**Servo electric linear actuator, 100 mm stroke**

**Background**
We build special actuators and sell them through dealers to makers of assembly and packaging machines. Their customers want to replace air cylinders with a push rod that stops anywhere in its stroke. The actuator comes complete with its motor and runs from a 750 W, 220 V servo drive in the customer's cabinet. We expect to sell 500 a year.

**Goals**
- Stroke 100 mm at up to 250 mm/s.
- Thrust 2.55 kN rated and 5 kN peak, in push and pull.
- At least 2,000 km of travel at a mean thrust of 1.7 kN.
- Stops within ±0.1 mm of the commanded position.
- When new, the rod turns no more than 0.5° either way.
- Carries a 10 kg tool at the rod's tip without a separate guide. Larger side loads get their own guide.
- An overrun at full speed must not wreck it if a limit switch fails. Inspection afterwards is acceptable.
- Dealers can grease it from outside, and change the motor with hand tools while the actuator stays on its mounting.

**Constraints**
- With the rod drawn in, at most 400 mm long including the rod's thread, 110 mm wide and 210 mm high, free leads aside.
- At most 8.5 kg.
- Mounts by its front face on existing plates: four M8 screws on 80 x 45 mm, round a 50 mm register bore at least 4 mm deep.
- The rod carries an M20 x 1.5 male thread for standard rod eyes and clevises.
- Takes the customer's magnetic cylinder switches, the 5 mm drop-in kind for standard T-slots, fitted and moved from the side.
- Works in any attitude, indoors and dry, with workshop dust but no washing down.
- The machine supports the load when power is off.

**Design reasoning**

**Thrust, speed and one motor**

Rated thrust at full speed is 2.55 kN x 0.25 m/s = 640 W, so a 750 W motor has little to spare and the drive must be efficient. I take an 80-frame servo motor with 2.39 N m at 3,000 rpm. A ball screw of 5 mm lead turned 1:1 gives 3,000 x 5 / 60 = 250 mm/s, and 2.39 N m x 2π x 0.85 / 5 mm = 2.55 kN. A sliding trapezoidal screw at about 35% efficiency would give only 1.05 kN. A 10 mm lead would halve the thrust. Peak thrust needs 4.7 N m; the motor can give about 7.2, so the drive has to limit it.

**Fitting 400 mm**

The screw, its bearings, the barrel and the rod's thread already take 294 mm. An in-line motor adds 153 mm of body, 447 mm before any coupling. So the motor folds back over the barrel and a belt joins the two shafts. Beside the barrel it would make the belt case 178 mm wide, against 110 allowed; above it, the case is 98 wide.

The motor's half height of 40 and the barrel's 30 need more than 70 mm between shafts, and the 210 mm height allows up to 108. Two 30-tooth pulleys of 5 mm pitch with a 310 mm belt give (310 - 150) / 2 = 80 mm, which leaves 10 mm between motor and barrel.

The rod is hollow and swallows the screw. With the rod drawn in, the screw and its tip reach 128 mm past the ball nut; a solid rod would add that to the length. The nut's 28 mm body also enters the rod, which leads to a 35 mm C45 tube, ground and hard-chromed.

**Carrying 5 kN through the barrel**

The 16 x 5 screw has a 13.4 mm root. Taken as a column fixed at one end and free at the other, 174 mm long, it buckles at π²EI/4L² = 27 kN. An acetal ring on its free end steadies it inside the rod.

Two matched 7201 angular contact bearings, back to back, take thrust both ways; their own faces set the preload. In push, they bear on a shoulder in the bearing block. In pull, they bear on a gland held by six M3 screws: 833 N each, or 166 MPa on 5.03 mm². The four M6 screws at each end of the barrel see 1,250 N each, 62 MPa. The rod's M20 stud sees 20 MPa at its 17.8 mm relief.

The barrel is a 60 mm square aluminium extrusion with a 50 mm bore. One die gives the bore, two keyways, the screw channels and two switch slots a side. The block and flange close the slots' ends, so the slots are the T-shape that takes a switch from the side. A magnet ring on the piston works the switches. About 98 m of profile a year is enough to justify the die. Steel for the barrel and the case cover alone would add 2 kg, and the mass would pass 8.5 kg.

**Keeping the rod from turning**

The screw tries to turn the rod with its own torque. Two acetal keys in the piston run in the barrel's keyways. At rated thrust each carries 2.39 N m / (2 x 26.4 mm) = 45 N on 2.9 x 22 mm, or 0.7 MPa. The keys are 8.06 wide in keyways of 8.2, so with the play in their pockets the rod turns about 0.2°, and 0.3° in the widest keyway.

The keyways would lead air and dust past a round O-ring. Each barrel end therefore has a 1 mm nitrile gasket with ears over the keyways, in a pocket 0.8 deep. The metal faces still meet and carry the thrust. The moving rod changes the enclosed volume by 96 cm³ a stroke, so the barrel has a sintered breather.

**Tensioning without an adjuster**

The motor's screws go in from the motor's side, through slots in the case plate, into a steel nut plate that slides with the motor. The motor can drop 5 mm to let the belt over its pulley's flange, and rise 1.5 mm to tension it. A pull of 200 N on a spring balance, beyond the motor's own weight, puts 100 N in each strand. Peak torque pulls 4.7 N m / 23.9 mm = 197 N and takes 98 N off the slack strand, which leaves 2 N. A spring balance isn't that exact, so the pull must be set higher. Two M4 screws through the nut plate's fork hold it while the motor is away, and lock it once the belt is tight.

**Making 500 a year**

The flange, block and case are milled from 6061 and black anodised; this volume doesn't carry casting tools. Bores that must line up are cut in one set-up. The case is a plate, a frame and a cover, so the belt is open to work on before it is closed in. Piston, gland, rod parts and nuts are turned. The nut plate is laser-cut and tapped. Motor, screw, bearings, belt, pulleys, seals and the PTFE-lined rod bush are bought.

**Assembly and service**

Seal, bearings and gland go into the block, then the screw with nut and piston, then sleeve and lock nut. Rod, barrel, case plate and front flange follow. Pulleys, motor and belt come next, then the case is closed, and breather and grease nipple go in last. To change the motor, a dealer takes off the cover, slackens the belt and slips it off, removes four screws and draws the motor 44 mm forward; it still stands 43 mm behind the mounting face. The motor's two leads cross no moving joint.

The bearings have a grease nipple on the block. The ball nut has a flush one, which lies under the breather's port at 31 mm of stroke.

**Check against the brief**

- Stroke 100 mm: met, with 5 mm spare before each buffer. Speed 250 mm/s: met.
- Thrust, both ways: 5 kN peak is met by calculation, at 4.7 of the motor's 7.2 N m. 2.55 kN rated isn't shown: it takes the full 2.39 N m at an assumed 85% efficiency. That must be measured before release; if it is lower, friction must come down or the buyer be asked for a larger motor and drive. Held steadily, the rated thrust wears out the bearings in an estimated 700 km.
- Life: 700 x (2.55/1.7)³ = about 2,400 km at 1.7 kN against 2,000 for screw and bearings; to be tested. The keys' wear over that distance is still to be worked out.
- ±0.1 mm: to be tested. The screw is grade C7, and 0.3 mm of play between belt and teeth at each pulley is only 0.6 x 5/150 = 0.02 mm at the rod. C7 itself allows 0.05 mm in 300 mm; the nut's play, stretch under load and warming have yet to be added up.
- Rod turning: met when new, 0.3° at worst.
- 10 kg tool: to be tested. At full stroke it puts about 350 N on the bush, 0.5 MPa on 35 x 20 mm.
- Overrun: to be tested. Polyurethane buffers should give 5.5 to 6.5 of the 7 mm free, at an estimated 14 kN. That is close to the bearings' static limit, so they must be checked after a crash. Before the test, travel and force must be recalculated from the buffers' measured stiffness.
- Size: met, 356 x 98 x 182 mm. Mass: 7.3 kg estimated; to be weighed.
- Mounting, rod thread and switches: met. The register stands 3 mm high.
- Greasing and motor change: met, though the ball nut needs a gun with a pointed nozzle and the rod set to 31 mm.
- Dust: the barrel has a wiper, gaskets and breather, but the belt case is unsealed. That stays open: its joints need seals, unless the buyer, still to be asked, allows dust on the belt.
- Any attitude: met; screw and bearings run in grease and the rod's bush runs dry, so there is no oil to drain.
- Power off: there is no brake and a ball screw runs back, so the load must be supported as the brief says.

One more point to watch is the rear wear ring, which crosses the breather's port every full stroke. The port's inner edge must be smooth.

design.py (build123d, millimetres) builds the pieces and their assembly, and ends with product, the parts list, where each made piece names the folder of its shop programs. Its other words: bodies: what moves as one, the first standing still; joins: how the copies of a body hold; joints: a tree, each at 0 in the pose drawn; stops: copies that meet at the end of a range; couples: gears, screws, belts and cables; cables: drawn only; order: each copy with the way it comes from, and how far; show: about six seconds of the product at work; stands: false if it is held, hung or bolted down; mounted: what a wall, door or bench holds; in_place: wound, tied or threaded where it sits; carries: the load of its use; yearly: how many are made in a year; spec: the ratings, loads, sizes and flows of such a product; drives: what moves each axis; tools: tool points with their payload; unit: two parts of one bought reducer or screw. Part 1 of 2:

FILE: design.py
"""Fold-back servo electric cylinder, size 60: 100 mm stroke, 2.55 kN, 250 mm/s.

A 750 W servo motor turns a 16 x 5 ball screw through a 1:1 toothed belt; the ball nut drives a keyed piston and a hollow rod.
Each piece is drawn with its z along the rod (forward) and its y up. A name that ends in _AT is a distance ahead of the belt case's face.
"""
import math

from build123d import *


# ---- Ratings
STROKE, SPARE = 100, 5  # SPARE: travel left before each buffer
LEAD, MOTOR_RPM, RATED_THRUST, PEAK_THRUST = 5, 3000, 2550, 5000
# Screw and thrust bearings last about 700 km at a steady rated thrust, and 2400 km at a mean of two thirds of it.

# ---- Standard sizes, by thread
PITCH = {3: 0.5, 4: 0.7, 5: 0.8, 6: 1}
CLEARANCE = {3: 3.4, 4: 4.5, 5: 5.5, 6: 6.6}
CAP_HEAD = {3: (5.5, 3, 2.5), 4: (7, 4, 3), 5: (8.5, 5, 4), 6: (10, 6, 5)}  # ISO 4762: diameter, height, key
COUNTERBORE = {3: (6.5, 3.4), 5: (9.5, 5.4), 6: (11, 6.5)}
FINE = 1.5  # pitch of the rod's threads
EDGE, LEAD_IN, SLIP = 0.3, 0.5, 0.04  # broken edge; chamfer of a seat; what a spigot is under its bore
DRILL_POINT = 118

# ---- Belt case
CASE_W, CENTRES = 98, 80
AXIS_Z = CASE_W / 2
MOTOR_Z = AXIS_Z + CENTRES
CASE_H = CASE_W + CENTRES
PLATE_T, BODY_T, COVER_T = 8, 46, 8
CASE_SCREW, CASE_SCREW_L, CASE_SCREW_IN, CASE_SCREW_ROWS = 5, 55, 6.5, 4
CASE_WALL, CASE_BOSS_R, CASE_POCKET_R = 8, 5.5, 8.5
DOWEL_D, DOWEL_L, DOWEL_TIGHT, DOWEL_FREE = 3, 10, 2.97, 3.1  # ISO 2338
DOWEL_X, DOWEL_HOLE, DOWEL_DRILL = 20, 5.5, 6.3  # off the middle; reamed and drilled depth
BELT_SLACK, BELT_TAKE_UP = 5, 1.5  # the motor slides down to let the belt straight over its pulley's flange, and up to tension it
SLIDE_SCREW, SLIDE_SCREW_L, SLIDE_X, SLIDE_Y = 4, 12, 10, 26.5  # they guide and lock the motor's nut plate; the bearing block covers their holes
CASE_SCREWS = [(side * (CASE_W / 2 - CASE_SCREW_IN), CASE_SCREW_IN - AXIS_Z + row * (CASE_H - 2 * CASE_SCREW_IN) / (CASE_SCREW_ROWS - 1))
               for side in (1, -1) for row in range(CASE_SCREW_ROWS)]
PLATE_DOWELS = [(DOWEL_X, CASE_WALL / 2 - AXIS_Z), (-DOWEL_X, CASE_H - AXIS_Z - CASE_WALL / 2)]
COVER_DOWELS = [(-x, y) for x, y in PLATE_DOWELS]
BLOCK_DOWEL = (0, -25.5)
SLIDE_SCREWS = [(SLIDE_X, SLIDE_Y), (-SLIDE_X, SLIDE_Y)]

# ---- Barrel
SQUARE, SQUARE_R, BARREL_L = 60, 6.5, STROKE + 95
BORE = 50  # drawn to H11 with its keyways, as in pneumatic profile tube
TIE_SQUARE, TIE, TIE_DEPTH = 46.5, 6, 20  # the square of a 50-bore ISO 15552 cylinder, but with M6
FLANGE_SCREW_L, BLOCK_SCREW_L = 25, 55
SLOT_Y, SLOT_MOUTH = 13, 5.3  # the standard cylinder T-slot: a 5 mm switch (SMT-8M, MZT8) drops in from the side and clamps under the lips
SLOT_W, SLOT_DEPTH, SLOT_LIP, SLOT_R = 6.5, 4.6, 1.2, 0.8
RECESS_W, RECESS_FLOOR_W, RECESS_DEPTH = 36, 33, 1
KEYWAY_W, KEYWAY_TOP, KEYWAY_TURN, PROFILE_R = 8.2, 28.5, 62, 0.4  # in the thick wall between recess and screw channel
SEAT_D, SEAT_DEPTH, SPIGOT_L = 51, 4.5, 4  # at both ends
GASKET_D, GASKET_BORE, GASKET_T, GASKET_LAP, GASKET_R = 55.5, 51.4, 1, 1.5, 2  # GASKET_LAP: of its ears round the keyways
GASKET_POCKET, GASKET_ROOM = 0.8, 0.5  # squeezed by a fifth when the metal faces meet; room to bulge, twice as much round the ring
BREATHER_AT, G18_D, G18_PITCH = 82, 9.728, 0.907  # G1/8

# ---- Bearing block and what it holds
BLOCK_L, NIPPLE_AT, NIPPLE_THREAD, NIPPLE_DEPTH = 30, 16, 6, 7
BLOCK_SPIGOT_D, BLOCK_SPIGOT_L = 42, 7.5
GREASE_WAY_D, GREASE_WAY_X = 3, 20  # from the nipple forward to the gland's gap, and through the gland's notch into the bearings
BEARING_BORE, BEARING_D, BEARING_W = 12, 32, 10  # two matched 7201 back to back; their own faces set the preload
SLEEVE_D, SLEEVE_L, SEAL_D, SEAL_W, SEAL_LIP_D, SEAL_LIP_T = 16, 11, 26, 7, 20, 1.5  # shaft seal 16 x 26 x 7
GLAND_SCREW, GLAND_SCREW_L, GLAND_SCREW_COUNT, GLAND_PCD, GLAND_TAP = 3, 12, 6, 39, 9
GLAND_D, GLAND_PLAY, GLAND_L, GLAND_BORE, GLAND_RELIEF = 48, 0.2, 7, 17, 1
GLAND_GAP = 0.8  # the gland bears on the outer rings alone, also when both are 0.25 narrow
# The buffers give 2 to 2.5 at peak thrust, and 5.5 to 6.5 (14 kN) in an overrun at full speed; 7 are free at each end before anything else meets.
REAR_BUFFER_D, REAR_BUFFER_BORE, REAR_BUFFER_T = 28, 18, 15
BUFFER_SEAT, BUFFER_LIP, BUFFER_BITE = 3, 1, 1  # depth of the seats; length of the lip that bites into each buffer, and what it is under its diameter
SEAL_AT = SEAL_LIP_T - BLOCK_SPIGOT_L
BEARINGS_AT = SEAL_AT + SEAL_W + 1
GLAND_AT = BEARINGS_AT + 2 * BEARING_W
RECESS_AT = GLAND_AT - GLAND_GAP
BLOCK_END = BLOCK_L + SPIGOT_L
REAR_BUFFER_AT = GLAND_AT + GLAND_L - BUFFER_SEAT

# ---- Front flange
FLANGE_W, FLANGE_T, FLANGE_R = 96, 15, 5
MOUNT_X, MOUNT_Y, MOUNT_HOLE = 80, 45, 9  # for M8
BOSS_D, BOSS_L = 50, 3
NOSE_D, NOSE_L = 47, 13  # carries the bush into the barrel
BUSH_D, BUSH_L, BUSH_PRESS, BUSH_STOP_D = 39, 20, 0.04, 36  # H7 seat of an ISO 3547 bush 35 x 39 x 20
WIPER_D, WIPER_W, WIPER_LIP_D, WIPER_LIP_T = 43, 5, 39, 1.5  # groove of a DHS wiper 35 x 43 x 5/6.5
FRONT_BUFFER_D, FRONT_BUFFER_BORE, FRONT_BUFFER_T = 43, 37, 12
FLANGE_AT = BLOCK_L + BARREL_L
FACE_AT = FLANGE_AT + FLANGE_T
BUSH_AT = FLANGE_AT - NOSE_L + BUFFER_SEAT
WIPER_AT = FACE_AT + BOSS_L - WIPER_LIP_T - WIPER_W

# ---- Ball screw SFU1605-4
SCREW_D, SCREW_ROOT_D, BALL_D, TRACK_AT = 16, 13.4, 3.175, 31
NUT_D, NUT_L, NUT_FLANGE_D, NUT_FLANGE_T, NUT_FLATS = 28, 50, 48, 10, 40  # DIN 69051 form B
NUT_PCD, NUT_SCREW, NUT_SCREW_L, NUT_TAP = 38, 5, 20, 12
NUT_TURN, NUT_ANGLES = -22.5, (-45, 0, 45, 135, 180, 225)  # turns its grease hole to the breather's side
FUNNEL_L, FUNNEL_SUNK = 5.5, 0.2  # the nut's flush nipple; at 31 of stroke it lies under the breather's port, and takes a gun's pointed nozzle
NUT_AT = REAR_BUFFER_AT + REAR_BUFFER_T + SPARE
DRIVE_SEAT_D, DRIVE_SEAT_AT, JOURNAL_THREAD_L, JOURNAL_PITCH = 10, -18, 10, 1
TIP_D, TIP_L, TIP_AT, TIP_SCREW, TIP_SCREW_L = 10, 8, 208, 5, 12
TIP_GUIDE_D, TIP_GUIDE_PLAY, TIP_VENT_D, TIP_VENT_PCD, TIP_STOP_D, TIP_STOP_T = 27.6, 0.2, 3, 21, 17, 3

# ---- Piston
PISTON_D, PISTON_L, PISTON_FLOOR, PISTON_PILOT_L = 49, 42, 17, 7
WEAR_ROOT, WEAR_W, WEAR_FROM_END = 47, 5.6, 1.5  # ISO 10766 groove
MAGNET_ROOT, MAGNET_W = 43, 4
# Each key reaches 3.5 into its keyway and bears on 2.9 x 22: 0.7 MPa at rated thrust. Its notch bridges the magnet ring.
GUIDE_W, GUIDE_L, GUIDE_R, GUIDE_FLOOR, GUIDE_TOP = 8.1, 26, 2, 20.5, KEYWAY_TOP - 0.3
GUIDE_NOTCH_W, GUIDE_NOTCH_H = MAGNET_W + 1, PISTON_D / 2 - GUIDE_FLOOR
GUIDE_MID = PISTON_L / 2
MAGNET_FROM = GUIDE_MID - MAGNET_W / 2
PISTON_TURN = KEYWAY_TURN - 90
PISTON_AT = NUT_AT + NUT_FLANGE_T

# ---- Rod and rod end
ROD_D, ROD_PLAY, ROD_OUT = 35, 0.08, 13  # ROD_PLAY: before plating; ROD_OUT: ahead of the mounting face
ROD_BORE, ROD_NUT_ROOM_D, ROD_NUT_ROOM_L = 28, 29, 24.5
ROD_THREAD, ROD_THREAD_L, ROD_VENT_D, ROD_VENT_FROM = 34, 16, 2.5, 28.5
TAIL_THREAD, TAIL_L, TAIL_PILOT_D, TAIL_PILOT_L = 30, 20, 31, 4
TAIL_ROOM_D, TAIL_ROOM_L = 10, 4  # takes the tip screw's head while the rear buffer gives
RELIEF_W, RELIEF_UNDER, RELIEF_OVER = 3.15, 2.2, 0.5  # thread reliefs
COLLAR_L, COLLAR_FLATS, COLLAR_FLAT_L, COLLAR_TURN = 11, 32, 7, -12
STUD_THREAD, STUD_L = 20, 30  # M20 x 1.5, for an ISO 8139 rod eye or an ISO 8140 clevis
ROD_NUT_D, ROD_NUT_T, ROD_NUT_FACE_D, ROD_NUT_GAP, ROD_NUT_TURN = 30, 10, 26, 5, 64
BEARING_NUT_D, BEARING_NUT_T, BEARING_NUT_FACE_D = 24, 8, 20
HOOK_W, HOOK_DEPTH, ROD_LOCK_TURN = 4, 2, -25  # four slots for a hook spanner; the set screw's angle from the first
BEARING_LOCK_TURN = -45  # the small nut's set screw stands midway between two slots
LOCK_SCREW, LOCK_SCREW_L, PAD_D, PAD_T = 4, 4, 3.2, 0.8
ROD_AT = PISTON_AT + PISTON_FLOOR
ROD_L = FACE_AT + ROD_OUT - ROD_AT
COLLAR_AT = ROD_AT + ROD_L
ROD_NUT_AT = COLLAR_AT + COLLAR_L + ROD_NUT_GAP

# ---- Belt drive T5, 1:1
BELT_PITCH, BELT_W, BELT_BACK, BELT_TOOTH_H, BELT_TOOTH_ROOT, BELT_TOOTH_TIP = 5, 20, 1, 1.2, 2.65, 1.8
TEETH, PULLEY_D, PULLEY_L, PULLEY_FACE = 30, 46.9, 26, 22  # PULLEY_FACE: between the flanges
GAP_W, GAP_DEPTH, GAP_ANGLE, GAP_TIP_R, GAP_ROOT_R = 2.96, 1.25, 25, 0.6, 0.4  # ISO 17396, T5, form SE
RIM_D, RIM_T, RIM_FLARE, RIM_SEAT_D = 50, 1.2, 0.5, 41  # only the motor's pulley has flanges
# bore, hub diameter, hub length, set screw, its length, key (DIN 6885), keyway depth in the shaft, and in the hub
MOTOR_HUB = dict(bore=19, d=35, length=14, screw=4, screw_l=5, key=6, sunk=3.5, way=2.8)
SCREW_HUB = dict(bore=DRIVE_SEAT_D, d=26, length=8, screw=4, screw_l=6, key=3, sunk=1.8, way=1.4)
KEY_L, MOTOR_KEY_AT, SCREW_KEY_AT = 25, -19.5, -38
BELT_AT = DRIVE_SEAT_AT - PULLEY_L / 2
NUT_PLATE_D, NUT_PLATE_BORE, NUT_PLATE_T, NUT_PLATE_EAR, NUT_PLATE_R = 73, 56, 6, 12, 3
FORK_W, FORK_END, FORK_R = 34, 20, 1  # the nut plate's fork ends this far above the screw's axis

# ---- Servo motor 80ST-M02430
FRAME, FRAME_NOTCH, FRAME_R = 80, 25, 5
MOTOR_PILOT_D, MOTOR_PILOT_L, MOTOR_PCD, MOTOR_SHAFT_L = 70, 3, 90, 35  # the 80 frame's standard face
MOTOR_SCREW, MOTOR_SCREW_L, MOTOR_FLANGE_T, WASHER_T = 5, 25, 8, 1
RIBS_FROM, RIBS_TO, SHIELD_TO, CAP_TO = 11, 106, 118, 153
GROOVE_FIRST, GROOVE_STEP, GROOVE_W, GROOVE_FLOOR_R = 8, 4.4, 2.2, 38.5
NOTCH_GROOVES, NOTCH_GROOVE_W = (32, 36), 1.4
CAP_D, CAP_WALL, CAP_FOOT_D, CAP_FOOT_T, CAP_PCD, CAP_TURN = 68, 2.5, 71, 2, 81, 59
TOWER_W, TOWER_FROM, TOWER_TOP, TOWER_WALL = 34, 121, 40.5, 7
CLAMP_WAIST, CLAMP_TOP, CLAMP_TOP_W, CLAMP_TOP_L, CLAMP_SEAT = 47, 53, 29, 22, 48.5
CLAMP_SCREW_X, CLAMP_SCREW_STEP, SMALL_SCREW = 13.5, 12.5, 3
COVER_WASHER = (3.2, 6, 0.8)  # bore, diameter, thickness
PLATE_SIZE, PLATE_AT, STICKER_SIZE, FOIL_T = (28, 39), 65, 25, 0.2
STATOR_D, STATOR_BORE, STATOR_FROM, STATOR_L, STATOR_SLOTS = 71, 41, 26, 66, 12
COIL_IN, COIL_OUT, COIL_END = 22.5, 31.5, 9  # radii of the slots; length of the end turns
ROTOR_CORE_D, ROTOR_D, POLES = 34, 40, 8
DRIVE_BEARING, DRIVE_BEARING_AT, END_BEARING, END_BEARING_AT = (20, 47, 14), 0, (15, 35, 11), 104  # 6204, 6202
ENCODER_D, ENCODER_SHAFT, DISC_D, DISC_AT, BOARD_AT, BOARD_T = 46, 8, 36, 128, 131, 1.6
CORE_WAY_D, CORE_WAY_Y, EARTH_XY = 7, 27.5, (10, 25.5)  # the phases' way through the rear shield; the earth screw
TOWER_MID = (TOWER_FROM + CAP_TO) / 2
MOTOR_SQUARE = MOTOR_PCD / math.sqrt(2)
CLAMP_SCREWS = [(x, TOWER_MID + z) for x in (CLAMP_SCREW_X, -CLAMP_SCREW_X) for z in (CLAMP_SCREW_STEP / 2, -CLAMP_SCREW_STEP / 2)]

# ---- Leads and plugs
LEAD_D, LEAD_X, LEAD_Y, CORE_D = 6, 4.5, 46, 1.6
PIN_STEP, PLUG_BODY_L, PLUG_PINS_L, SHELL_L, SHELL_NECK_L = 4.14, 10, 9, 22, 8  # Mini Universal Mate-N-Lok
ENCODER_WAYS, POWER_WAYS = (5, 3), (2, 2)
ENCODER_SHELL, POWER_SHELL = ((16, 13), (24, 17)), ((12, 12), (14, 14))  # width and height at the neck and at the plug
GRIP_COUNT, GRIP_STEP, GRIP_W, SHELL_PANEL, SHELL_RELIEF = 5, 1.4, 0.7, (7, 10), 0.4  # ribs on a backshell's slopes, and a sunk panel in each side
TWIST_SIZE, TWIST_WIRE, TWIST_TAIL = (25, 15), 1.6, 14  # the wire tie round the coiled leads

BOTTOM = (Align.CENTER, Align.CENTER, Align.MIN)
TOP = (Align.CENTER, Align.CENTER, Align.MAX)


# ---- Sketches and cutters that several pieces share

def outline(outside, inside=None):
    """Corners (diameter, z) of a turned piece's half section, from its outside and its bore, both with z rising. A third number chamfers that corner."""
    inside = inside or [(0, outside[0][1]), (0, outside[-1][1])]
    ring = [*outside, *inside[::-1]]
    corners = []
    for before, here, after in zip(ring[-1:] + ring, ring, ring[1:] + ring[:1]):
        if len(here) == 2:
            corners.append(here)
            continue
        for other in (before, after):
            run = math.hypot((other[0] - here[0]) / 2, other[1] - here[1])
            corners.append((here[0] + (other[0] - here[0]) * here[2] / run, here[1] + (other[1] - here[1]) * here[2] / run))
    return corners


def half_section(outside, inside=None):
    return Face(Wire.make_polygon([(d / 2, 0, z) for d, z in outline(outside, inside)]))


def ring_section(bore, diameter, length, edge=EDGE):
    """Outside and bore of a plain ring with broken edges."""
    return [(diameter, 0, edge), (diameter, length, edge)], [(bore, 0, edge), (bore, length, edge)]


def groove(diameter, root, start, width):
    return [(diameter, start), (root, start), (root, start + width), (diameter, start + width)]


def point_length(diameter):
    return diameter / 2 / math.tan(math.radians(DRILL_POINT / 2))


def tap_drill(thread):
    return round(thread - PITCH[thread], 1)


def drilled_depth(thread, depth):
    return depth + 3 * PITCH[thread]


def blind_hole(diameter, depth, drill, drilled):
    """A tapped or reamed hole that goes down from z = 0, with what its drill leaves under it."""
    steps = [(0, 0), (diameter, 0), (diameter, depth), (drill, depth), (drill, drilled), (0, drilled + point_length(drill))]
    return Solid.revolve(Face(Wire.make_polygon([(d / 2, 0, -z) for d, z in dict.fromkeys(steps)])), 360, Axis.Z)


def tapped_hole(thread, depth):
    return blind_hole(thread, depth, tap_drill(thread), drilled_depth(thread, depth))


def dowel_seat():
    return blind_hole(DOWEL_TIGHT, DOWEL_HOLE, DOWEL_D - 0.2, DOWEL_DRILL)


def dowel_socket():
    return blind_hole(DOWEL_FREE, DOWEL_HOLE, DOWEL_FREE, DOWEL_HOLE)


def from_face(z, points, up=True):
    """Places for holes in the face at z, which looks forward, or to the rear."""
    return [Location((x, y, z), (0 if up else 180, 0, 0)) for x, y in points]


def radial(angle, radius, z):
    """A place on a round face, with its z pointing outward."""
    return Rot(0, 0, angle) * Pos(radius, 0, z) * Rot(0, 90, 0)


def square(x, y=None, mid=0):
    return [(i * x / 2, mid + j * (y or x) / 2) for i, j in ((1, 1), (-1, 1), (-1, -1), (1, -1))]


def nut_holes(turn):
    """The ball nut's screws, in a piece that is itself turned by turn."""
    angles = [math.radians(angle + NUT_TURN - turn) for angle in NUT_ANGLES]
    return [(NUT_PCD / 2 * math.cos(a), NUT_PCD / 2 * math.sin(a)) for a in angles]


def rims(part, *levels):
    """The outer edges of a plate's faces at these z."""
    flats = part.faces().filter_by(Plane.XY)
    return [edge for face in flats if any(abs(face.center().Z - z) < 1e-6 for z in levels) for edge in face.outer_wire().edges()]


# ---- Barrel

def barrel_section():
    """The extrusion: bore with two keyways, four screw channels, four switch slots, a shallow recess above and below."""
    with BuildSketch() as profile:
        RectangleRounded(SQUARE, SQUARE, SQUARE_R)
        Circle(BORE / 2, mode=Mode.SUBTRACT)
        Rectangle(2 * KEYWAY_TOP, KEYWAY_W, KEYWAY_TURN, mode=Mode.SUBTRACT)
        fillet([v for v in profile.vertices() if abs(v.X) < BORE / 2 - 1 and abs(v.Y) < KEYWAY_TOP], PROFILE_R)
        with Locations(*square(TIE_SQUARE)):
            Circle(tap_drill(TIE) / 2, mode=Mode.SUBTRACT)
        with Locations(*square(SQUARE - SLOT_DEPTH - SLOT_LIP, 2 * SLOT_Y)):
            Rectangle(SLOT_DEPTH - SLOT_LIP, SLOT_W, mode=Mode.SUBTRACT)
        with Locations(*square(SQUARE, 2 * SLOT_Y)):
            Rectangle(SLOT_DEPTH, SLOT_MOUTH, mode=Mode.SUBTRACT)
        with PolarLocations(0, 2):
            Polygon((-RECESS_W / 2, SQUARE / 2), (-RECESS_FLOOR_W / 2, SQUARE / 2 - RECESS_DEPTH),
                    (RECESS_FLOOR_W / 2, SQUARE / 2 - RECESS_DEPTH), (RECESS_W / 2, SQUARE / 2), align=None, mode=Mode.SUBTRACT)
        for depth, apart, radius in ((0, SLOT_MOUTH, PROFILE_R), (SLOT_LIP, SLOT_W, PROFILE_R), (SLOT_DEPTH, SLOT_W, SLOT_R)):
            fillet([v for v in profile.vertices() if math.hypot(SQUARE / 2 - abs(v.X) - depth, abs(abs(v.Y) - SLOT_Y) - apart / 2) < 1e-6], radius)
    return profile.sketch


def make_barrel():
    seat = Solid.revolve(half_section([(BORE, -SEAT_DEPTH - EDGE), (BORE + 2 * EDGE, -SEAT_DEPTH), (SEAT_D, -SEAT_DEPTH),
                                       (SEAT_D, -LEAD_IN), (SEAT_D + 2 * LEAD_IN, 0)]), 360, Axis.Z)
    section = barrel_section()
    with BuildPart() as barrel:
        extrude(section, BARREL_L)
        for z, up in ((0, False), (BARREL_L, True)):
            with Locations(*from_face(z, [(0, 0)], up)):
                add(seat, mode=Mode.SUBTRACT)
            with Locations(*from_face(z, square(TIE_SQUARE), up)):
                Hole(TIE / 2, TIE_DEPTH)
        with Locations(radial(0, SQUARE / 2, BREATHER_AT - BLOCK_L)):
            Hole(G18_D / 2, SQUARE / 4)
    return barrel.part


def gasket_section(room=0):
    """A ring with an ear over each keyway; with room, the pocket that it lies in."""
    lap = GASKET_LAP + room
    with BuildSketch() as section:
        Circle(GASKET_D / 2 + 2 * room)
        RectangleRounded(2 * (KEYWAY_TOP + lap), KEYWAY_W + 2 * lap, GASKET_R + room, KEYWAY_TURN)
        Circle(GASKET_BORE / 2, mode=Mode.SUBTRACT)
    return section.sketch


def make_barrel_gasket():
    section = gasket_section()
    with BuildPart() as gasket:
        extrude(section, GASKET_T)
    return gasket.part


# ---- Front flange: z = 0 on the barrel's end

FLANGE_OUTSIDE = [(NOSE_D, -NOSE_L, LEAD_IN), (NOSE_D, -SPIGOT_L), (SEAT_D - SLIP, -SPIGOT_L, LEAD_IN), (SEAT_D - SLIP, 0),
                  (BOSS_D - SLIP, FLANGE_T), (BOSS_D - SLIP, FLANGE_T + BOSS_L, LEAD_IN)]
FLANGE_INSIDE = [(FRONT_BUFFER_D - BUFFER_BITE, -NOSE_L, LEAD_IN), (FRONT_BUFFER_D - BUFFER_BITE, BUFFER_LIP - NOSE_L), (FRONT_BUFFER_D, BUFFER_LIP - NOSE_L),
                 (FRONT_BUFFER_D, BUSH_AT - FLANGE_AT), (BUSH_D, BUSH_AT - FLANGE_AT, LEAD_IN),
                 (BUSH_D, BUSH_AT + BUSH_L - FLANGE_AT), (BUSH_STOP_D, BUSH_AT + BUSH_L - FLANGE_AT), (BUSH_STOP_D, WIPER_AT - FLANGE_AT),
                 (WIPER_D, WIPER_AT - FLANGE_AT), (WIPER_D, WIPER_AT + WIPER_W - FLANGE_AT),
                 (WIPER_LIP_D, WIPER_AT + WIPER_W - FLANGE_AT), (WIPER_LIP_D, FLANGE_T + BOSS_L, EDGE)]


def make_front_flange():
    pocket = gasket_section(GASKET_ROOM)
    with BuildPart() as flange:
        with BuildSketch():
            RectangleRounded(FLANGE_W, SQUARE, FLANGE_R)
        extrude(amount=FLANGE_T)
        chamfer(rims(flange, 0, FLANGE_T), EDGE)
        Hole(BOSS_D / 2 - 1)
        revolve(half_section(FLANGE_OUTSIDE, FLANGE_INSIDE), Axis.Z)
        extrude(pocket, GASKET_POCKET, mode=Mode.SUBTRACT)
        with Locations(*from_face(FLANGE_T, square(MOUNT_X, MOUNT_Y))):
            Hole(MOUNT_HOLE / 2)
        with Locations(*from_face(FLANGE_T, square(TIE_SQUARE))):
            CounterBoreHole(CLEARANCE[TIE] / 2, COUNTERBORE[TIE][0] / 2, COUNTERBORE[TIE][1], FLANGE_T)
    return flange.part


# ---- Bearing block: z = 0 on the case's face

BLOCK_INSIDE = [(SEAL_LIP_D, -BLOCK_SPIGOT_L), (SEAL_LIP_D, SEAL_AT), (SEAL_D, SEAL_AT), (SEAL_D, BEARINGS_AT, EDGE), (BEARING_D, BEARINGS_AT),
                (BEARING_D, RECESS_AT, LEAD_IN), (GLAND_D, RECESS_AT), (GLAND_D, BLOCK_END - EDGE), (GLAND_D + 2 * EDGE, BLOCK_END)]
GLAND_SCREWS = [(seat.position.X, seat.position.Y) for seat in PolarLocations(GLAND_PCD / 2, GLAND_SCREW_COUNT, 180 / GLAND_SCREW_COUNT)]


def make_bearing_block():
    pocket = Pos(0, 0, BLOCK_L) * gasket_section(GASKET_ROOM)
    with BuildPart() as block:
        with BuildSketch():
            RectangleRounded(SQUARE, SQUARE, SQUARE_R)
        extrude(amount=BLOCK_L)
        chamfer(rims(block, 0, BLOCK_L), EDGE)
        revolve(half_section([(BLOCK_SPIGOT_D - SLIP, -BLOCK_SPIGOT_L, LEAD_IN), (BLOCK_SPIGOT_D - SLIP, 0)]), Axis.Z)
        revolve(half_section([(SEAT_D - SLIP, BLOCK_L), (SEAT_D - SLIP, BLOCK_END, LEAD_IN)]), Axis.Z)
        revolve(half_section(BLOCK_INSIDE), Axis.Z, mode=Mode.SUBTRACT)
        extrude(pocket, -GASKET_POCKET, mode=Mode.SUBTRACT)
        with Locations(*square(TIE_SQUARE)):
            Hole(CLEARANCE[TIE] / 2)
        with Locations(*from_face(RECESS_AT, GLAND_SCREWS)):
            add(tapped_hole(GLAND_SCREW, GLAND_TAP), mode=Mode.SUBTRACT)
        with Locations(*from_face(0, [BLOCK_DOWEL], up=False)):
            add(dowel_seat(), mode=Mode.SUBTRACT)
        with Locations(radial(0, SQUARE / 2, NIPPLE_AT)):
            add(tapped_hole(NIPPLE_THREAD, NIPPLE_DEPTH), mode=Mode.SUBTRACT)
        with Locations((GREASE_WAY_X, 0, RECESS_AT)):
            add(blind_hole(GREASE_WAY_D, RECESS_AT - NIPPLE_AT, GREASE_WAY_D, RECESS_AT - NIPPLE_AT), mode=Mode.SUBTRACT)
    return block.part


GLAND = ([(GLAND_D - GLAND_PLAY, 0, LEAD_IN), (GLAND_D - GLAND_PLAY, GLAND_L, EDGE)],
         [(SEAL_D, 0), (SEAL_D, GLAND_RELIEF), (GLAND_BORE, GLAND_RELIEF), (GLAND_BORE, GLAND_L - BUFFER_SEAT), (REAR_BUFFER_D, GLAND_L - BUFFER_SEAT),
          (REAR_BUFFER_D, GLAND_L - BUFFER_LIP), (REAR_BUFFER_D - BUFFER_BITE, GLAND_L - BUFFER_LIP), (REAR_BUFFER_D - BUFFER_BITE, GLAND_L, LEAD_IN)])


def make_bearing_gland():
    with BuildPart() as gland:
        revolve(half_section(*GLAND), Axis.Z)
        with Locations(*from_face(GLAND_L, GLAND_SCREWS)):
            CounterBoreHole(CLEARANCE[GLAND_SCREW] / 2, COUNTERBORE[GLAND_SCREW][0] / 2, COUNTERBORE[GLAND_SCREW][1])
        with BuildSketch():  # the grease's way over the outer ring
            SlotCenterPoint((GREASE_WAY_X / 2, 0), (GREASE_WAY_X, 0), GREASE_WAY_D)
        extrude(amount=GLAND_RELIEF, mode=Mode.SUBTRACT)
    return gland.part


SLEEVE = ring_section(BEARING_BORE + 0.02, SLEEVE_D, SLEEVE_L, LEAD_IN)


def make_seal_sleeve():
    with BuildPart() as sleeve:
        revolve(half_section(*SLEEVE), Axis.Z)
    return sleeve.part


# ---- Slotted lock nuts, each with a radial set screw over a brass pad

def lock_nut_section(thread, diameter, thickness, face):
    bevel = (diameter - face) / 2 * math.tan(math.radians(20))
    return [(face, 0), (diameter, bevel), (diameter, thickness - bevel), (face, thickness)], [(thread, 0, EDGE), (thread, thickness, EDGE)]


def lock_nut(thread, diameter, thickness, face, lock_turn):
    with BuildPart() as nut:
        revolve(half_section(*lock_nut_section(thread, diameter, thickness, face)), Axis.Z)
        with PolarLocations(diameter / 2, 4):
            Box(2 * HOOK_DEPTH, HOOK_W, thickness, align=BOTTOM, mode=Mode.SUBTRACT)
        with Locations(radial(lock_turn, diameter / 2, thickness / 2)):
            Hole(LOCK_SCREW / 2, diameter / 2)
    return nut.part


ROD_NUT = (STUD_THREAD, ROD_NUT_D, ROD_NUT_T, ROD_NUT_FACE_D)
BEARING_NUT = (BEARING_BORE, BEARING_NUT_D, BEARING_NUT_T, BEARING_NUT_FACE_D)


def make_rod_nut():
    return lock_nut(*ROD_NUT, ROD_LOCK_TURN)


def make_bearing_nut():
    return lock_nut(*BEARING_NUT, BEARING_LOCK_TURN)


def make_lock_pad():
    with BuildPart() as pad:
        Cylinder(PAD_D / 2, PAD_T, align=BOTTOM)
    return pad.part


# ---- Piston and rod

WEAR_GROOVES = (WEAR_FROM_END, PISTON_L - WEAR_FROM_END - WEAR_W)
PISTON = ([(PISTON_D, 0, LEAD_IN), *groove(PISTON_D, WEAR_ROOT, WEAR_GROOVES[0], WEAR_W), *groove(PISTON_D, MAGNET_ROOT, MAGNET_FROM, MAGNET_W),
           *groove(PISTON_D, WEAR_ROOT, WEAR_GROOVES[1], WEAR_W), (PISTON_D, PISTON_L, LEAD_IN)],
          [(NUT_D, 0, LEAD_IN), (NUT_D, PISTON_FLOOR), (ROD_THREAD + RELIEF_OVER, PISTON_FLOOR), (ROD_THREAD + RELIEF_OVER, PISTON_FLOOR + RELIEF_W),
           (ROD_THREAD, PISTON_FLOOR + RELIEF_W), (ROD_THREAD, PISTON_L - PISTON_PILOT_L), (ROD_D, PISTON_L - PISTON_PILOT_L), (ROD_D, PISTON_L, LEAD_IN)])


def make_piston():
    with BuildPart() as piston:
        revolve(half_section(*PISTON), Axis.Z)
        with BuildSketch(radial(90, GUIDE_FLOOR, GUIDE_MID), radial(270, GUIDE_FLOOR, GUIDE_MID)):
            RectangleRounded(GUIDE_L, GUIDE_W, GUIDE_R)
        extrude(amount=PISTON_D / 2, mode=Mode.SUBTRACT)
        with Locations(*from_face(0, nut_holes(PISTON_TURN), up=False)):
            add(tapped_hole(NUT_SCREW, NUT_TAP), mode=Mode.SUBTRACT)
    return piston.part


def make_guide_key():
    with BuildPart() as key:
        with BuildSketch():
            RectangleRounded(GUIDE_L - SLIP, GUIDE_W - SLIP, GUIDE_R)
        extrude(amount=GUIDE_TOP - GUIDE_FLOOR)
        chamfer(rims(key, GUIDE_TOP - GUIDE_FLOOR), EDGE)
        Box(GUIDE_NOTCH_W, GUIDE_W, GUIDE_NOTCH_H, align=BOTTOM, mode=Mode.SUBTRACT)
    return key.part


ROD_TAIL_END = ROD_L - TAIL_L
ROD = ([(ROD_THREAD, 0, 1), (ROD_THREAD, ROD_THREAD_L), (ROD_THREAD - RELIEF_UNDER, ROD_THREAD_L), (ROD_THREAD - RELIEF_UNDER, ROD_THREAD_L + RELIEF_W),
        (ROD_D - ROD_PLAY, ROD_THREAD_L + RELIEF_W, LEAD_IN), (ROD_D - ROD_PLAY, ROD_L, LEAD_IN)],
       [(ROD_NUT_ROOM_D, 0, EDGE), (ROD_NUT_ROOM_D, ROD_NUT_ROOM_L), (ROD_BORE, ROD_NUT_ROOM_L + 1), (ROD_BORE, ROD_TAIL_END - RELIEF_W),
        (TAIL_THREAD + RELIEF_OVER, ROD_TAIL_END - RELIEF_W), (TAIL_THREAD + RELIEF_OVER, ROD_TAIL_END), (TAIL_THREAD, ROD_TAIL_END),
        (TAIL_THREAD, ROD_L - TAIL_PILOT_L), (TAIL_PILOT_D, ROD_L - TAIL_PILOT_L), (TAIL_PILOT_D, ROD_L, EDGE)])


def make_rod():
    with BuildPart() as rod:
        revolve(half_section(*ROD), Axis.Z)
        with Locations(radial(0, ROD_D / 2, ROD_VENT_FROM)):  # the hollow rod breathes into the barrel
            Hole(ROD_VENT_D / 2, ROD_D / 2)
    return rod.part


TAIL_PILOT = TAIL_PILOT_L - LEAD_IN
ROD_END = [(TAIL_THREAD, -TAIL_L, 1), (TAIL_THREAD, -TAIL_PILOT - RELIEF_W), (TAIL_THREAD - RELIEF_UNDER, -TAIL_PILOT - RELIEF_W),
           (TAIL_THREAD - RELIEF_UNDER, -TAIL_PILOT), (TAIL_PILOT_D - SLIP, -TAIL_PILOT, LEAD_IN), (TAIL_PILOT_D - SLIP, 0),
           (ROD_D - ROD_PLAY, 0, LEAD_IN), (ROD_D - ROD_PLAY, COLLAR_L, LEAD_IN), (STUD_THREAD - RELIEF_UNDER, COLLAR_L),
           (STUD_THREAD - RELIEF_UNDER, COLLAR_L + RELIEF_W), (STUD_THREAD, COLLAR_L + RELIEF_W), (STUD_THREAD, COLLAR_L + STUD_L, 1.3)]


def make_rod_end():
    with BuildPart() as end:
        revolve(half_section(ROD_END), Axis.Z)
        with Locations(Pos(0, 0, COLLAR_L)):
            with PolarLocations(COLLAR_FLATS, 2, 90):
                Box(COLLAR_FLATS, ROD_D, COLLAR_FLAT_L, align=TOP, mode=Mode.SUBTRACT)
        with Locations(*from_face(-TAIL_L, [(0, 0)], up=False)):
            add(blind_hole(TAIL_ROOM_D, TAIL_ROOM_L, TAIL_ROOM_D, TAIL_ROOM_L), mode=Mode.SUBTRACT)
    return end.part


TIP_GUIDE = ring_section(TIP_D + TIP_GUIDE_PLAY, TIP_GUIDE_D, TIP_L - TIP_GUIDE_PLAY, LEAD_IN)
TIP_STOP = ring_section(CLEARANCE[TIP_SCREW], TIP_STOP_D, TIP_STOP_T)
TIP_VENTS = square(TIP_VENT_PCD / math.sqrt(2))


def make_tip_guide():  # steadies the screw's free end in the rod
    with BuildPart() as guide:
        revolve(half_section(*TIP_GUIDE), Axis.Z)
        with Locations(*TIP_VENTS):
            Hole(TIP_VENT_D / 2)
    return guide.part


def make_tip_stop():
    with BuildPart() as stop:
        revolve(half_section(*TIP_STOP), Axis.Z)
    return stop.part


# ---- Belt case: the origin on the screw's axis (the nut plate's on the motor's), in each piece's rear face

MOTOR_SCREWS = square(MOTOR_SQUARE, mid=CENTRES)
MOTOR_SLOT_D, MOTOR_SLOT_L, MOTOR_SLOT_Y = MOTOR_PILOT_D + 0.1, BELT_SLACK + BELT_TAKE_UP, CENTRES + (BELT_TAKE_UP - BELT_SLACK) / 2
MOTOR_SLOTS = square(MOTOR_SQUARE, mid=MOTOR_SLOT_Y)


def case_section():
    with BuildSketch() as section:
        with Locations((0, CENTRES / 2)):
            RectangleRounded(CASE_W, CASE_H, LEAD_IN)
    return section.sketch


def case_room():
    """The room for the belt, with a boss at each of the middle screws."""
    with BuildSketch() as room:
        with Locations((0, CENTRES / 2)):
            Rectangle(CASE_W - 2 * CASE_WALL, CASE_H - 2 * CASE_WALL)
        with Locations(*[(x, y) for x, y in CASE_SCREWS if 0 < y < CENTRES]):
            Circle(CASE_BOSS_R, mode=Mode.SUBTRACT)
        fillet(room.vertices(), CASE_POCKET_R)
    return room.sketch


def make_case_plate():
    section = case_section()
    with BuildPart() as plate:
        extrude(section, PLATE_T)
        chamfer(rims(plate, 0, PLATE_T), EDGE)
        with BuildSketch():
            Circle(BLOCK_SPIGOT_D / 2)
            with Locations((0, MOTOR_SLOT_Y)):
                SlotCenterToCenter(MOTOR_SLOT_L, MOTOR_SLOT_D, 90)
        extrude(amount=PLATE_T, mode=Mode.SUBTRACT)
        chamfer([edge for wire in plate.faces().sort_by(Axis.Z)[-1].inner_wires() for edge in wire.edges()], LEAD_IN)
        with BuildSketch():
            with Locations(*MOTOR_SLOTS):
                SlotCenterToCenter(MOTOR_SLOT_L, CLEARANCE[MOTOR_SCREW], 90)
        extrude(amount=PLATE_T, mode=Mode.SUBTRACT)
        with Locations(*square(TIE_SQUARE)):
            Hole(CLEARANCE[TIE] / 2)
        with Locations(*CASE_SCREWS):
            Hole(CASE_SCREW / 2)
        with Locations(*SLIDE_SCREWS):
            Hole(SLIDE_SCREW / 2)
        with Locations(BLOCK_DOWEL):
            Hole(DOWEL_FREE / 2)
        with Locations(*from_face(0, PLATE_DOWELS, up=False)):
            add(dowel_socket(), mode=Mode.SUBTRACT)
    return plate.part


def make_case_body():
    section, room = case_section(), case_room()
    with BuildPart() as body:
        extrude(section, BODY_T)
        chamfer(rims(body, 0, BODY_T), EDGE)
        extrude(room, BODY_T, mode=Mode.SUBTRACT)
        with Locations(*CASE_SCREWS):
            Hole(CLEARANCE[CASE_SCREW] / 2)
        with Locations(*from_face(0, COVER_DOWELS, up=False), *from_face(BODY_T, PLATE_DOWELS)):
            add(dowel_seat(), mode=Mode.SUBTRACT)
    return body.part


def make_case_cover():
    section = case_section()
    with BuildPart() as cover:
        extrude(section, COVER_T)
        chamfer(rims(cover, 0, COVER_T), EDGE)
        with Locations(*from_face(0, CASE_SCREWS, up=False)):
            CounterBoreHole(CLEARANCE[CASE_SCREW] / 2, COUNTERBORE[CASE_SCREW][0] / 2, COUNTERBORE[CASE_SCREW][1])
        with Locations(*from_face(COVER_T, COVER_DOWELS)):
            add(dowel_socket(), mode=Mode.SUBTRACT)
    return cover.part


def nut_plate_section():
    with BuildSketch() as section:
        with PolarLocations(0, 2, 45, 180):
            SlotCenterToCenter(MOTOR_PCD, NUT_PLATE_EAR)
        Circle(NUT_PLATE_D / 2)
        Rectangle(FORK_W, CENTRES - FORK_END, align=(Align.CENTER, Align.MAX))
        fillet([v for v in section.vertices() if abs(math.hypot(v.X, v.Y) - NUT_PLATE_D / 2) < 1e-4 and min(abs(v.X), abs(v.Y)) > 1], NUT_PLATE_R)
        with Locations(*[(x, FORK_END - CENTRES) for x, _ in SLIDE_SCREWS]):
            SlotCenterToCenter(2 * (SLIDE_Y + BELT_SLACK - FORK_END), CLEARANCE[SLIDE_SCREW], 90, mode=Mode.SUBTRACT)
        fillet(section.vertices().group_by(Axis.Y)[0], FORK_R)
        Circle(NUT_PLATE_BORE / 2, mode=Mode.SUBTRACT)
    return section.sketch


def make_motor_nut_plate():  # rides on two screws by its fork, slides with the motor and clamps it to the case plate
    section = nut_plate_section()
    with BuildPart() as plate:
        extrude(section, NUT_PLATE_T)
        with Locations(*square(MOTOR_SQUARE)):
            Hole(MOTOR_SCREW / 2)
    return plate.part


# ---- Bought: pulleys, with z = 0 at the toothed end and the hub beyond it

def pulley_section():
    lean = GAP_DEPTH * math.tan(math.radians(GAP_ANGLE))
    with BuildSketch() as section:
        Circle(PULLEY_D / 2)
        with PolarLocations(PULLEY_D / 2, TEETH):
            Polygon((-GAP_DEPTH, lean - GAP_W / 2), (0, -GAP_W / 2), (0, GAP_W / 2), (-GAP_DEPTH, GAP_W / 2 - lean), align=None, mode=Mode.SUBTRACT)
        corners = [v for edge in section.edges().filter_by(GeomType.LINE) for v in edge.vertices()]
        fillet([v for v in corners if math.hypot(v.X, v.Y) > (PULLEY_D - GAP_DEPTH) / 2], GAP_TIP_R)
        fillet([v for v in section.vertices() if math.hypot(v.X, v.Y) < PULLEY_D / 2 - 0.9 * GAP_DEPTH], GAP_ROOT_R)
    return section.sketch


def pulley(hub, flanged):
    section, length = pulley_section(), PULLEY_L + hub["length"]
    face = PULLEY_FACE if flanged else PULLEY_L
    start = (PULLEY_L - face) / 2
    rim = [(RIM_SEAT_D, start), (PULLEY_D, start), (RIM_D, start - RIM_FLARE), (RIM_D, start - RIM_FLARE - RIM_T), (PULLEY_D, start - RIM_T), (RIM_SEAT_D, start - RIM_T)]
    with BuildPart() as wheel:
        extrude(Pos(0, 0, start) * section, face)
        revolve(half_section([(RIM_SEAT_D, 0), (RIM_SEAT_D, PULLEY_L), (hub["d"], PULLEY_L), (hub["d"], length, LEAD_IN)]), Axis.Z)
        if flanged:
            for corners in (rim, [(d, PULLEY_L - z) for d, z in rim]):
                revolve(half_section(corners[:3], corners[:2:-1]), Axis.Z)
        revolve(half_section([(hub["bore"] + 2 * EDGE, 0), (hub["bore"], EDGE), (hub["bore"], length - EDGE), (hub["bore"] + 2 * EDGE, length)]), Axis.Z, mode=Mode.SUBTRACT)
        Box(hub["bore"] / 2 + hub["way"], hub["key"], length, align=(Align.MIN, Align.CENTER, Align.MIN), mode=Mode.SUBTRACT)
        with Locations(*[radial(angle, hub["d"] / 2, PULLEY_L + hub["length"] / 2) for angle in (0, 90)]):
            Hole(hub["screw"] / 2, hub["d"] / 2)
    return wheel.part


def make_motor_pulley():
    return pulley(MOTOR_HUB, flanged=True)


def make_screw_pulley():
    return pulley(SCREW_HUB, flanged=False)


# ---- Bought: belt, ball screw, bearings, seals and fittings

def make_belt():
    land = PULLEY_D / 2
    tooth = Face(Wire.make_polygon([(BELT_BACK / 2, -BELT_TOOTH_ROOT / 2), (BELT_BACK / 2, BELT_TOOTH_ROOT / 2), (0, BELT_TOOTH_ROOT / 2),
                                    (-BELT_TOOTH_H, BELT_TOOTH_TIP / 2), (-BELT_TOOTH_H, -BELT_TOOTH_TIP / 2), (0, -BELT_TOOTH_ROOT / 2)]))
    wraps = [Pos(0, y) * Rot(0, 0, start + k * 360 / TEETH) * Pos(land, 0) for y, start in ((CENTRES, 0), (0, 180)) for k in range(TEETH // 2 + 1)]
    spans = [Pos(0, y) * Rot(0, 0, side) * Pos(land, 0) for side in (0, 180) for y in range(BELT_PITCH, CENTRES, BELT_PITCH)]
    with BuildPart() as belt:
        with BuildSketch():
            with Locations((0, CENTRES / 2)):
                SlotCenterToCenter(CENTRES, PULLEY_D + 2 * BELT_BACK, 90)
                SlotCenterToCenter(CENTRES, PULLEY_D, 90, mode=Mode.SUBTRACT)
            with Locations(*wraps, *spans):
                add(tooth)
        extrude(amount=BELT_W / 2, both=True)
    return belt.part


def make_key(size):
    """DIN 6885 A, lying along x on z = 0."""
    with BuildPart() as key:
        with BuildSketch():
            SlotOverall(KEY_L, size)
        extrude(amount=size)
    return key.part


def key_seat(hub, at):
    return radial(0, hub["bore"] / 2 - hub["sunk"], at)


SCREW_END_AT = DRIVE_SEAT_AT - PULLEY_L - SCREW_HUB["length"]


def make_ball_screw():  # bought with its ends machined
    key = make_key(SCREW_HUB["key"])
    pitch_r = (SCREW_ROOT_D + BALL_D) / 2
    ball = Face(Wire.make_circle(BALL_D / 2, Plane((pitch_r, 0, 0), (1, 0, 0), (0, 1, 0))))
    track = Solid.sweep(ball, Helix(LEAD, LEAD, pitch_r), is_frenet=True)
    with BuildPart() as screw:
        revolve(half_section([(DRIVE_SEAT_D, SCREW_END_AT, LEAD_IN), (DRIVE_SEAT_D, DRIVE_SEAT_AT), (BEARING_BORE, DRIVE_SEAT_AT, EDGE), (BEARING_BORE, GLAND_AT),
                              (SCREW_D, GLAND_AT), (SCREW_D, TIP_AT), (TIP_D, TIP_AT), (TIP_D, TIP_AT + TIP_L, EDGE)]), Axis.Z)
        with Locations(*[Location((0, 0, z), 90) for z in range(TRACK_AT, TIP_AT - LEAD - 1, LEAD)]):
            add(track, mode=Mode.SUBTRACT)
        with Locations(key_seat(SCREW_HUB, SCREW_KEY_AT)):
            add(key, mode=Mode.SUBTRACT)
        with Locations((0, 0, TIP_AT + TIP_L)):
            add(tapped_hole(TIP_SCREW, TIP_SCREW_L), mode=Mode.SUBTRACT)
    return screw.part


def make_ball_nut():
    with BuildPart() as nut:
        with BuildSketch():
            Circle(NUT_FLANGE_D / 2)
            Rectangle(NUT_FLANGE_D, NUT_FLATS, NUT_TURN, mode=Mode.INTERSECT)
            with Locations(*nut_holes(0)):
                Circle(CLEARANCE[NUT_SCREW] / 2, mode=Mode.SUBTRACT)
        extrude(amount=NUT_FLANGE_T)
        revolve(half_section([(NUT_D - 0.02, NUT_FLANGE_T), (NUT_D - 0.02, NUT_L, LEAD_IN)]), Axis.Z)
        Hole(SCREW_D / 2 + 0.05)
        with Locations(radial(0, NUT_FLANGE_D / 2, NUT_FLANGE_T / 2)):  # grease hole
            Hole(NIPPLE_THREAD / 2, NIPPLE_DEPTH)
            Hole(GREASE_WAY_D / 2, NUT_FLANGE_D / 2)
        with Locations(*[radial(90 * k, NUT_D / 2, NUT_FLANGE_T + 8 + 7.5 * k) for k in range(4)]):  # ball returns
            Hole(4, 0.8)
    return nut.part


def make_outer_ring(bore, diameter, width):
    pitch, section = (bore + diameter) / 4, (diameter - bore) / 2
    with BuildPart() as ring:
        revolve(half_section(*ring_section(diameter - 0.6 * section, diameter, width)), Axis.Z)
        with Locations((0, 0, width / 2)):
            Torus(pitch, 0.28 * section + 0.02, mode=Mode.SUBTRACT)
    return ring.part


def make_inner_ring(bore, diameter, width):
    """With its balls."""
    pitch, section = (bore + diameter) / 4, (diameter - bore) / 2
    with BuildPart() as ring:
        revolve(half_section(*ring_section(bore, bore + 0.6 * section, width)), Axis.Z)
        with Locations((0, 0, width / 2)):
            with PolarLocations(pitch, 9, 20):
                Sphere(0.28 * section)
    return ring.part


def make_rod_bush():  # lined with PTFE, so that it runs dry; drawn as pressed in
    with BuildPart() as bush:
        revolve(half_section(*ring_section(ROD_D, BUSH_D + BUSH_PRESS, BUSH_L, LEAD_IN)), Axis.Z)
    return bush.part


def make_buffer(bore, diameter, length):
    with BuildPart() as ring:
        revolve(half_section(*ring_section(bore, diameter, length)), Axis.Z)
    return ring.part


def make_wear_ring():
    with BuildPart() as ring:
        Cylinder(BORE / 2 - SLIP, WEAR_W - 0.2)
        Hole(WEAR_ROOT / 2)
        with Locations(radial(135, BORE / 2, 0) * Rot(0, 0, 45)):  # scarf joint
            Box(3 * WEAR_W, 1.5, WEAR_W, mode=Mode.SUBTRACT)
    return ring.part


def make_magnet_ring():  # split, to go over the piston's lands
    with BuildPart() as ring:
        revolve(half_section(*ring_section(MAGNET_ROOT, PISTON_D - 0.4, MAGNET_W - 0.1)), Axis.Z)
        with Locations(radial(150, MAGNET_ROOT / 2, MAGNET_W / 2)):
            Box(2 * MAGNET_W, 0.5, 2 * MAGNET_W, mode=Mode.SUBTRACT)
    return ring.part


def make_shaft_seal():
    with BuildPart() as seal:
        revolve(half_section([(SEAL_D + 0.2, 0, LEAD_IN), (SEAL_D + 0.2, SEAL_W), (SEAL_D - 3, SEAL_W), (SEAL_D - 3, 2), (SLEEVE_D + 4, 2), (SLEEVE_D + 3, SEAL_W - 1)],
                             [(SLEEVE_D + 1, 0), (SLEEVE_D + 1, 3), (SLEEVE_D - 0.3, SEAL_W - 2), (SLEEVE_D + 1, SEAL_W - 1)]), Axis.Z)
    return seal.part


def make_wiper():
    with BuildPart() as wiper:
        revolve(half_section([(WIPER_D + 0.2, 0, EDGE), (WIPER_D + 0.2, WIPER_W), (WIPER_LIP_D, WIPER_W), (ROD_D + 1, WIPER_W + WIPER_LIP_T)],
                             [(ROD_D - 0.3, 0), (ROD_D + 1, 2), (ROD_D + 1, WIPER_W - 2), (ROD_D - 0.3, WIPER_W + WIPER_LIP_T)]), Axis.Z)
    return wiper.part


BREATHER_STUB, NIPPLE_STUB = 6, 5.5
BREATHER_SEAL_D, BREATHER_SEAL_T = 13.5, 2  # the ring is hard, so that the stub ends in the barrel's wall, clear of the piston


def make_breather():
    """Flat sintered breather G1/8; z = 0 under its head."""
    with BuildPart() as breather:
        with BuildSketch():
            RegularPolygon(13 / 2, 6, major_radius=False)
        extrude(amount=3)
        revolve(half_section([(14.2, 0), (14.2, 2.3), (12.6, 3)]), Axis.Z, mode=Mode.INTERSECT)
        revolve(half_section([(G18_D, -BREATHER_STUB, LEAD_IN), (G18_D, 0), (12.5, 0), (12.5, 4, LEAD_IN),
                              (10.6, 4), (10.6, 3.5), (10, 3.5), (10, 4.3, LEAD_IN)]), Axis.Z)
        with Locations((0, 0, -BREATHER_STUB)):
            Hole(3, 8)
    return breather.part

def make_breather_seal():
    with BuildPart() as seal:
        Cylinder(BREATHER_SEAL_D / 2, BREATHER_SEAL_T, align=BOTTOM)
        fillet(seal.edges().filter_by(GeomType.CIRCLE), LEAD_IN)
        Hole(G18_D / 2)
    return seal.part


def make_nut_nipple():  # headless, with the funnel of DIN 3405, a ball check and a driver's slot
    with BuildPart() as nipple:
        revolve(half_section([(NIPPLE_THREAD, -FUNNEL_L, LEAD_IN), (NIPPLE_THREAD, 0)], [(2, -FUNNEL_L), (2, -1.5), (5, 0)]), Axis.Z)
        Box(NIPPLE_THREAD, 0.8, 0.6, align=TOP, mode=Mode.SUBTRACT)
        with Locations((0, 0, -2.5)):
            Sphere(1.2)
    return nipple.part


def make_grease_nipple():
    """DIN 71412 A; z = 0 on the block."""
    with BuildPart() as nipple:
        with BuildSketch():
            RegularPolygon(7 / 2, 6, major_radius=False)
        extrude(amount=3)
        revolve(half_section([(NIPPLE_THREAD, -NIPPLE_STUB, LEAD_IN), (NIPPLE_THREAD, 3), (4.5, 4.5), (4.5, 6)]), Axis.Z)
        with Locations((0, 0, 7.2)):
            Sphere(6.5 / 2, -50, 55, align=None)
        Hole(1)
    return nipple.part


def make_cap_screw(thread, length):
    head, height, key = CAP_HEAD[thread]
    with BuildPart() as screw:
        revolve(half_section([(thread, -length, thread / 10), (thread, 0), (head, 0), (head, height, thread / 12)]), Axis.Z)
        with BuildSketch(Plane.XY.offset(height)):
            RegularPolygon(key / 2, 6, major_radius=False)
        extrude(amount=-0.55 * height, mode=Mode.SUBTRACT)
    return screw.part


def make_set_screw(thread, length):
    with BuildPart() as screw:
        revolve(half_section([(thread, -length, thread * 0.12), (thread, 0)]), Axis.Z)
        with BuildSketch():
            RegularPolygon(thread / 4, 6, major_radius=False)
        extrude(amount=-0.39 * length, mode=Mode.SUBTRACT)
    return screw.part


def make_washer(bore, diameter, thickness):
    with BuildPart() as washer:
        Cylinder(diameter / 2, thickness, align=BOTTOM)
        Hole(bore / 2)
    return washer.part


def make_dowel():
    with BuildPart() as pin:
        revolve(half_section([(DOWEL_D, 0, EDGE), (DOWEL_D, DOWEL_L, EDGE)]), Axis.Z)
    return pin.part


# ---- Bought: the servo motor, part by part. z = 0 on its mounting face

def motor_section():
    """The square with its corners notched for the mounting screws."""
    with BuildSketch() as section:
        RectangleRounded(FRAME, 2 * FRAME_NOTCH, 0.8)
        RectangleRounded(2 * FRAME_NOTCH, FRAME, 0.8)
        fillet([v for v in section.vertices() if abs(abs(v.X) - abs(v.Y)) < 1e-6], FRAME_R)
    return section.sketch


def make_motor_flange():
    section = motor_section()
    with BuildPart() as flange:
        with BuildSketch():
            RectangleRounded(FRAME, FRAME, FRAME_R)
        extrude(amount=MOTOR_FLANGE_T)
        extrude(section, RIBS_FROM)
        revolve(half_section([(MOTOR_PILOT_D, -MOTOR_PILOT_L, LEAD_IN), (MOTOR_PILOT_D, RIBS_FROM), (STATOR_D, RIBS_FROM), (STATOR_D, DRIVE_BEARING[2])]), Axis.Z)
        Hole(DRIVE_BEARING[0] / 2 + 1)
        Cylinder(DRIVE_BEARING[1] / 2, DRIVE_BEARING[2], align=BOTTOM, mode=Mode.SUBTRACT)
        with Locations(*square(MOTOR_SQUARE)):
            Hole(3)
    return flange.part


def make_motor_frame():
    section = motor_section()
    grooves = [side * (GROOVE_FIRST + k * GROOVE_STEP) for side in (1, -1) for k in range(4)]
    with BuildPart() as frame:
        with BuildSketch(Plane.XY.offset(RIBS_FROM)):
            add(section)
            with Locations(*[(0, y) for y in grooves]):
                Rectangle(FRAME, GROOVE_W, mode=Mode.SUBTRACT)
            with Locations(*[(x, 0) for x in grooves if abs(x) > PLATE_SIZE[0] / 2]):
                Rectangle(GROOVE_W, FRAME, mode=Mode.SUBTRACT)
            with Locations(*[p for at in NOTCH_GROOVES for p in square(2 * at, 2 * FRAME_NOTCH) + square(2 * FRAME_NOTCH, 2 * at)]):
                Circle(NOTCH_GROOVE_W / 2, mode=Mode.SUBTRACT)
            add(section & Face(Wire.make_circle(GROOVE_FLOOR_R)))
            Circle(STATOR_D / 2, mode=Mode.SUBTRACT)
        extrude(amount=RIBS_TO - RIBS_FROM)
    return frame.part


def make_motor_shield():
    section = motor_section()
    with BuildPart() as shield:
        with BuildSketch(Plane.XY.offset(RIBS_TO)):
            add(section)
        extrude(amount=SHIELD_TO - RIBS_TO)
        chamfer(rims(shield, SHIELD_TO), LEAD_IN)
        revolve(half_section([(STATOR_D, END_BEARING_AT), (STATOR_D, RIBS_TO)]), Axis.Z)
        with Locations((0, 0, END_BEARING_AT)):
            Hole(END_BEARING[1] / 2, END_BEARING[2])
        with Locations((0, 0, SHIELD_TO)):
            Hole(END_BEARING[0] / 2 + 0.5)
            with Locations((0, CORE_WAY_Y)):
                Hole(CORE_WAY_D / 2)
            with Locations(EARTH_XY):
                Hole(SMALL_SCREW / 2, 10)
            with PolarLocations(CAP_PCD / 2, 4, CAP_TURN):
                Hole(SMALL_SCREW / 2, 8)
    return shield.part


def stator_slots():
    with BuildSketch() as slots:
        with PolarLocations((COIL_IN + COIL_OUT) / 2, STATOR_SLOTS):
            Trapezoid(10, COIL_OUT - COIL_IN, 75, rotation=90)
    return slots.sketch


def make_motor_stator():
    slots = stator_slots()
    with BuildPart() as stator:
        with BuildSketch(Plane.XY.offset(STATOR_FROM)):
            Circle(STATOR_D / 2)
            Circle(STATOR_BORE / 2, mode=Mode.SUBTRACT)
            add(slots, mode=Mode.SUBTRACT)
            with PolarLocations(COIL_IN, STATOR_SLOTS):
                Rectangle(5, 2, mode=Mode.SUBTRACT)
        extrude(amount=STATOR_L)
    return stator.part


def make_motor_winding():
    slots = stator_slots()
    with BuildPart() as winding:
        with BuildSketch(Plane.XY.offset(STATOR_FROM)):
            add(slots)
        extrude(amount=STATOR_L)
        for start in (STATOR_FROM - COIL_END, STATOR_FROM + STATOR_L):
            revolve(half_section([(2 * COIL_OUT + 4, start, 1.5), (2 * COIL_OUT + 4, start + COIL_END, 1.5)],
                                 [(2 * COIL_IN - 3, start, 1), (2 * COIL_IN - 3, start + COIL_END, 1)]), Axis.Z)
    return winding.part


MOTOR_PULLEY_AT = DRIVE_SEAT_AT - PULLEY_L
MOTOR_SHOULDER_AT = DRIVE_SEAT_AT + MOTOR_HUB["length"]


def make_motor_rotor():
    key = make_key(MOTOR_HUB["key"])
    drive, end = DRIVE_BEARING[0], END_BEARING[0]
    with BuildPart() as rotor:
        revolve(half_section([(MOTOR_HUB["bore"], -MOTOR_SHAFT_L, LEAD_IN), (MOTOR_HUB["bore"], MOTOR_SHOULDER_AT), (drive, MOTOR_SHOULDER_AT), (drive, DRIVE_BEARING[2]),
                              (drive + 4, DRIVE_BEARING[2]), (drive + 4, STATOR_FROM), (ROTOR_CORE_D, STATOR_FROM), (ROTOR_CORE_D, STATOR_FROM + STATOR_L),
                              (end + 4, STATOR_FROM + STATOR_L), (end + 4, END_BEARING_AT), (end, END_BEARING_AT), (end, SHIELD_TO),
                              (ENCODER_SHAFT, SHIELD_TO), (ENCODER_SHAFT, DISC_AT + 2)]), Axis.Z)
        with BuildSketch(Plane.XY.offset(STATOR_FROM)):  # magnets
            Circle(ROTOR_D / 2)
            with PolarLocations(0, POLES // 2, 0, 180):
                Rectangle(ROTOR_D + 1, 2, mode=Mode.SUBTRACT)
        extrude(amount=STATOR_L)
        with Locations(key_seat(MOTOR_HUB, MOTOR_KEY_AT)):
            add(key, mode=Mode.SUBTRACT)
    return rotor.part


def make_encoder_housing():
    with BuildPart() as housing:
        revolve(half_section([(ENCODER_D, SHIELD_TO), (ENCODER_D, BOARD_AT)],
                             [(END_BEARING[0] + 1, SHIELD_TO), (END_BEARING[0] + 1, SHIELD_TO + 3), (ENCODER_D - 6, SHIELD_TO + 3), (ENCODER_D - 6, BOARD_AT)]), Axis.Z)
        with Locations((0, -DISC_D / 2 + 3, SHIELD_TO + 3)):  # lamp under the disc's tracks
            Cylinder(2.5, DISC_AT - SHIELD_TO - 4, align=BOTTOM)
    return housing.part
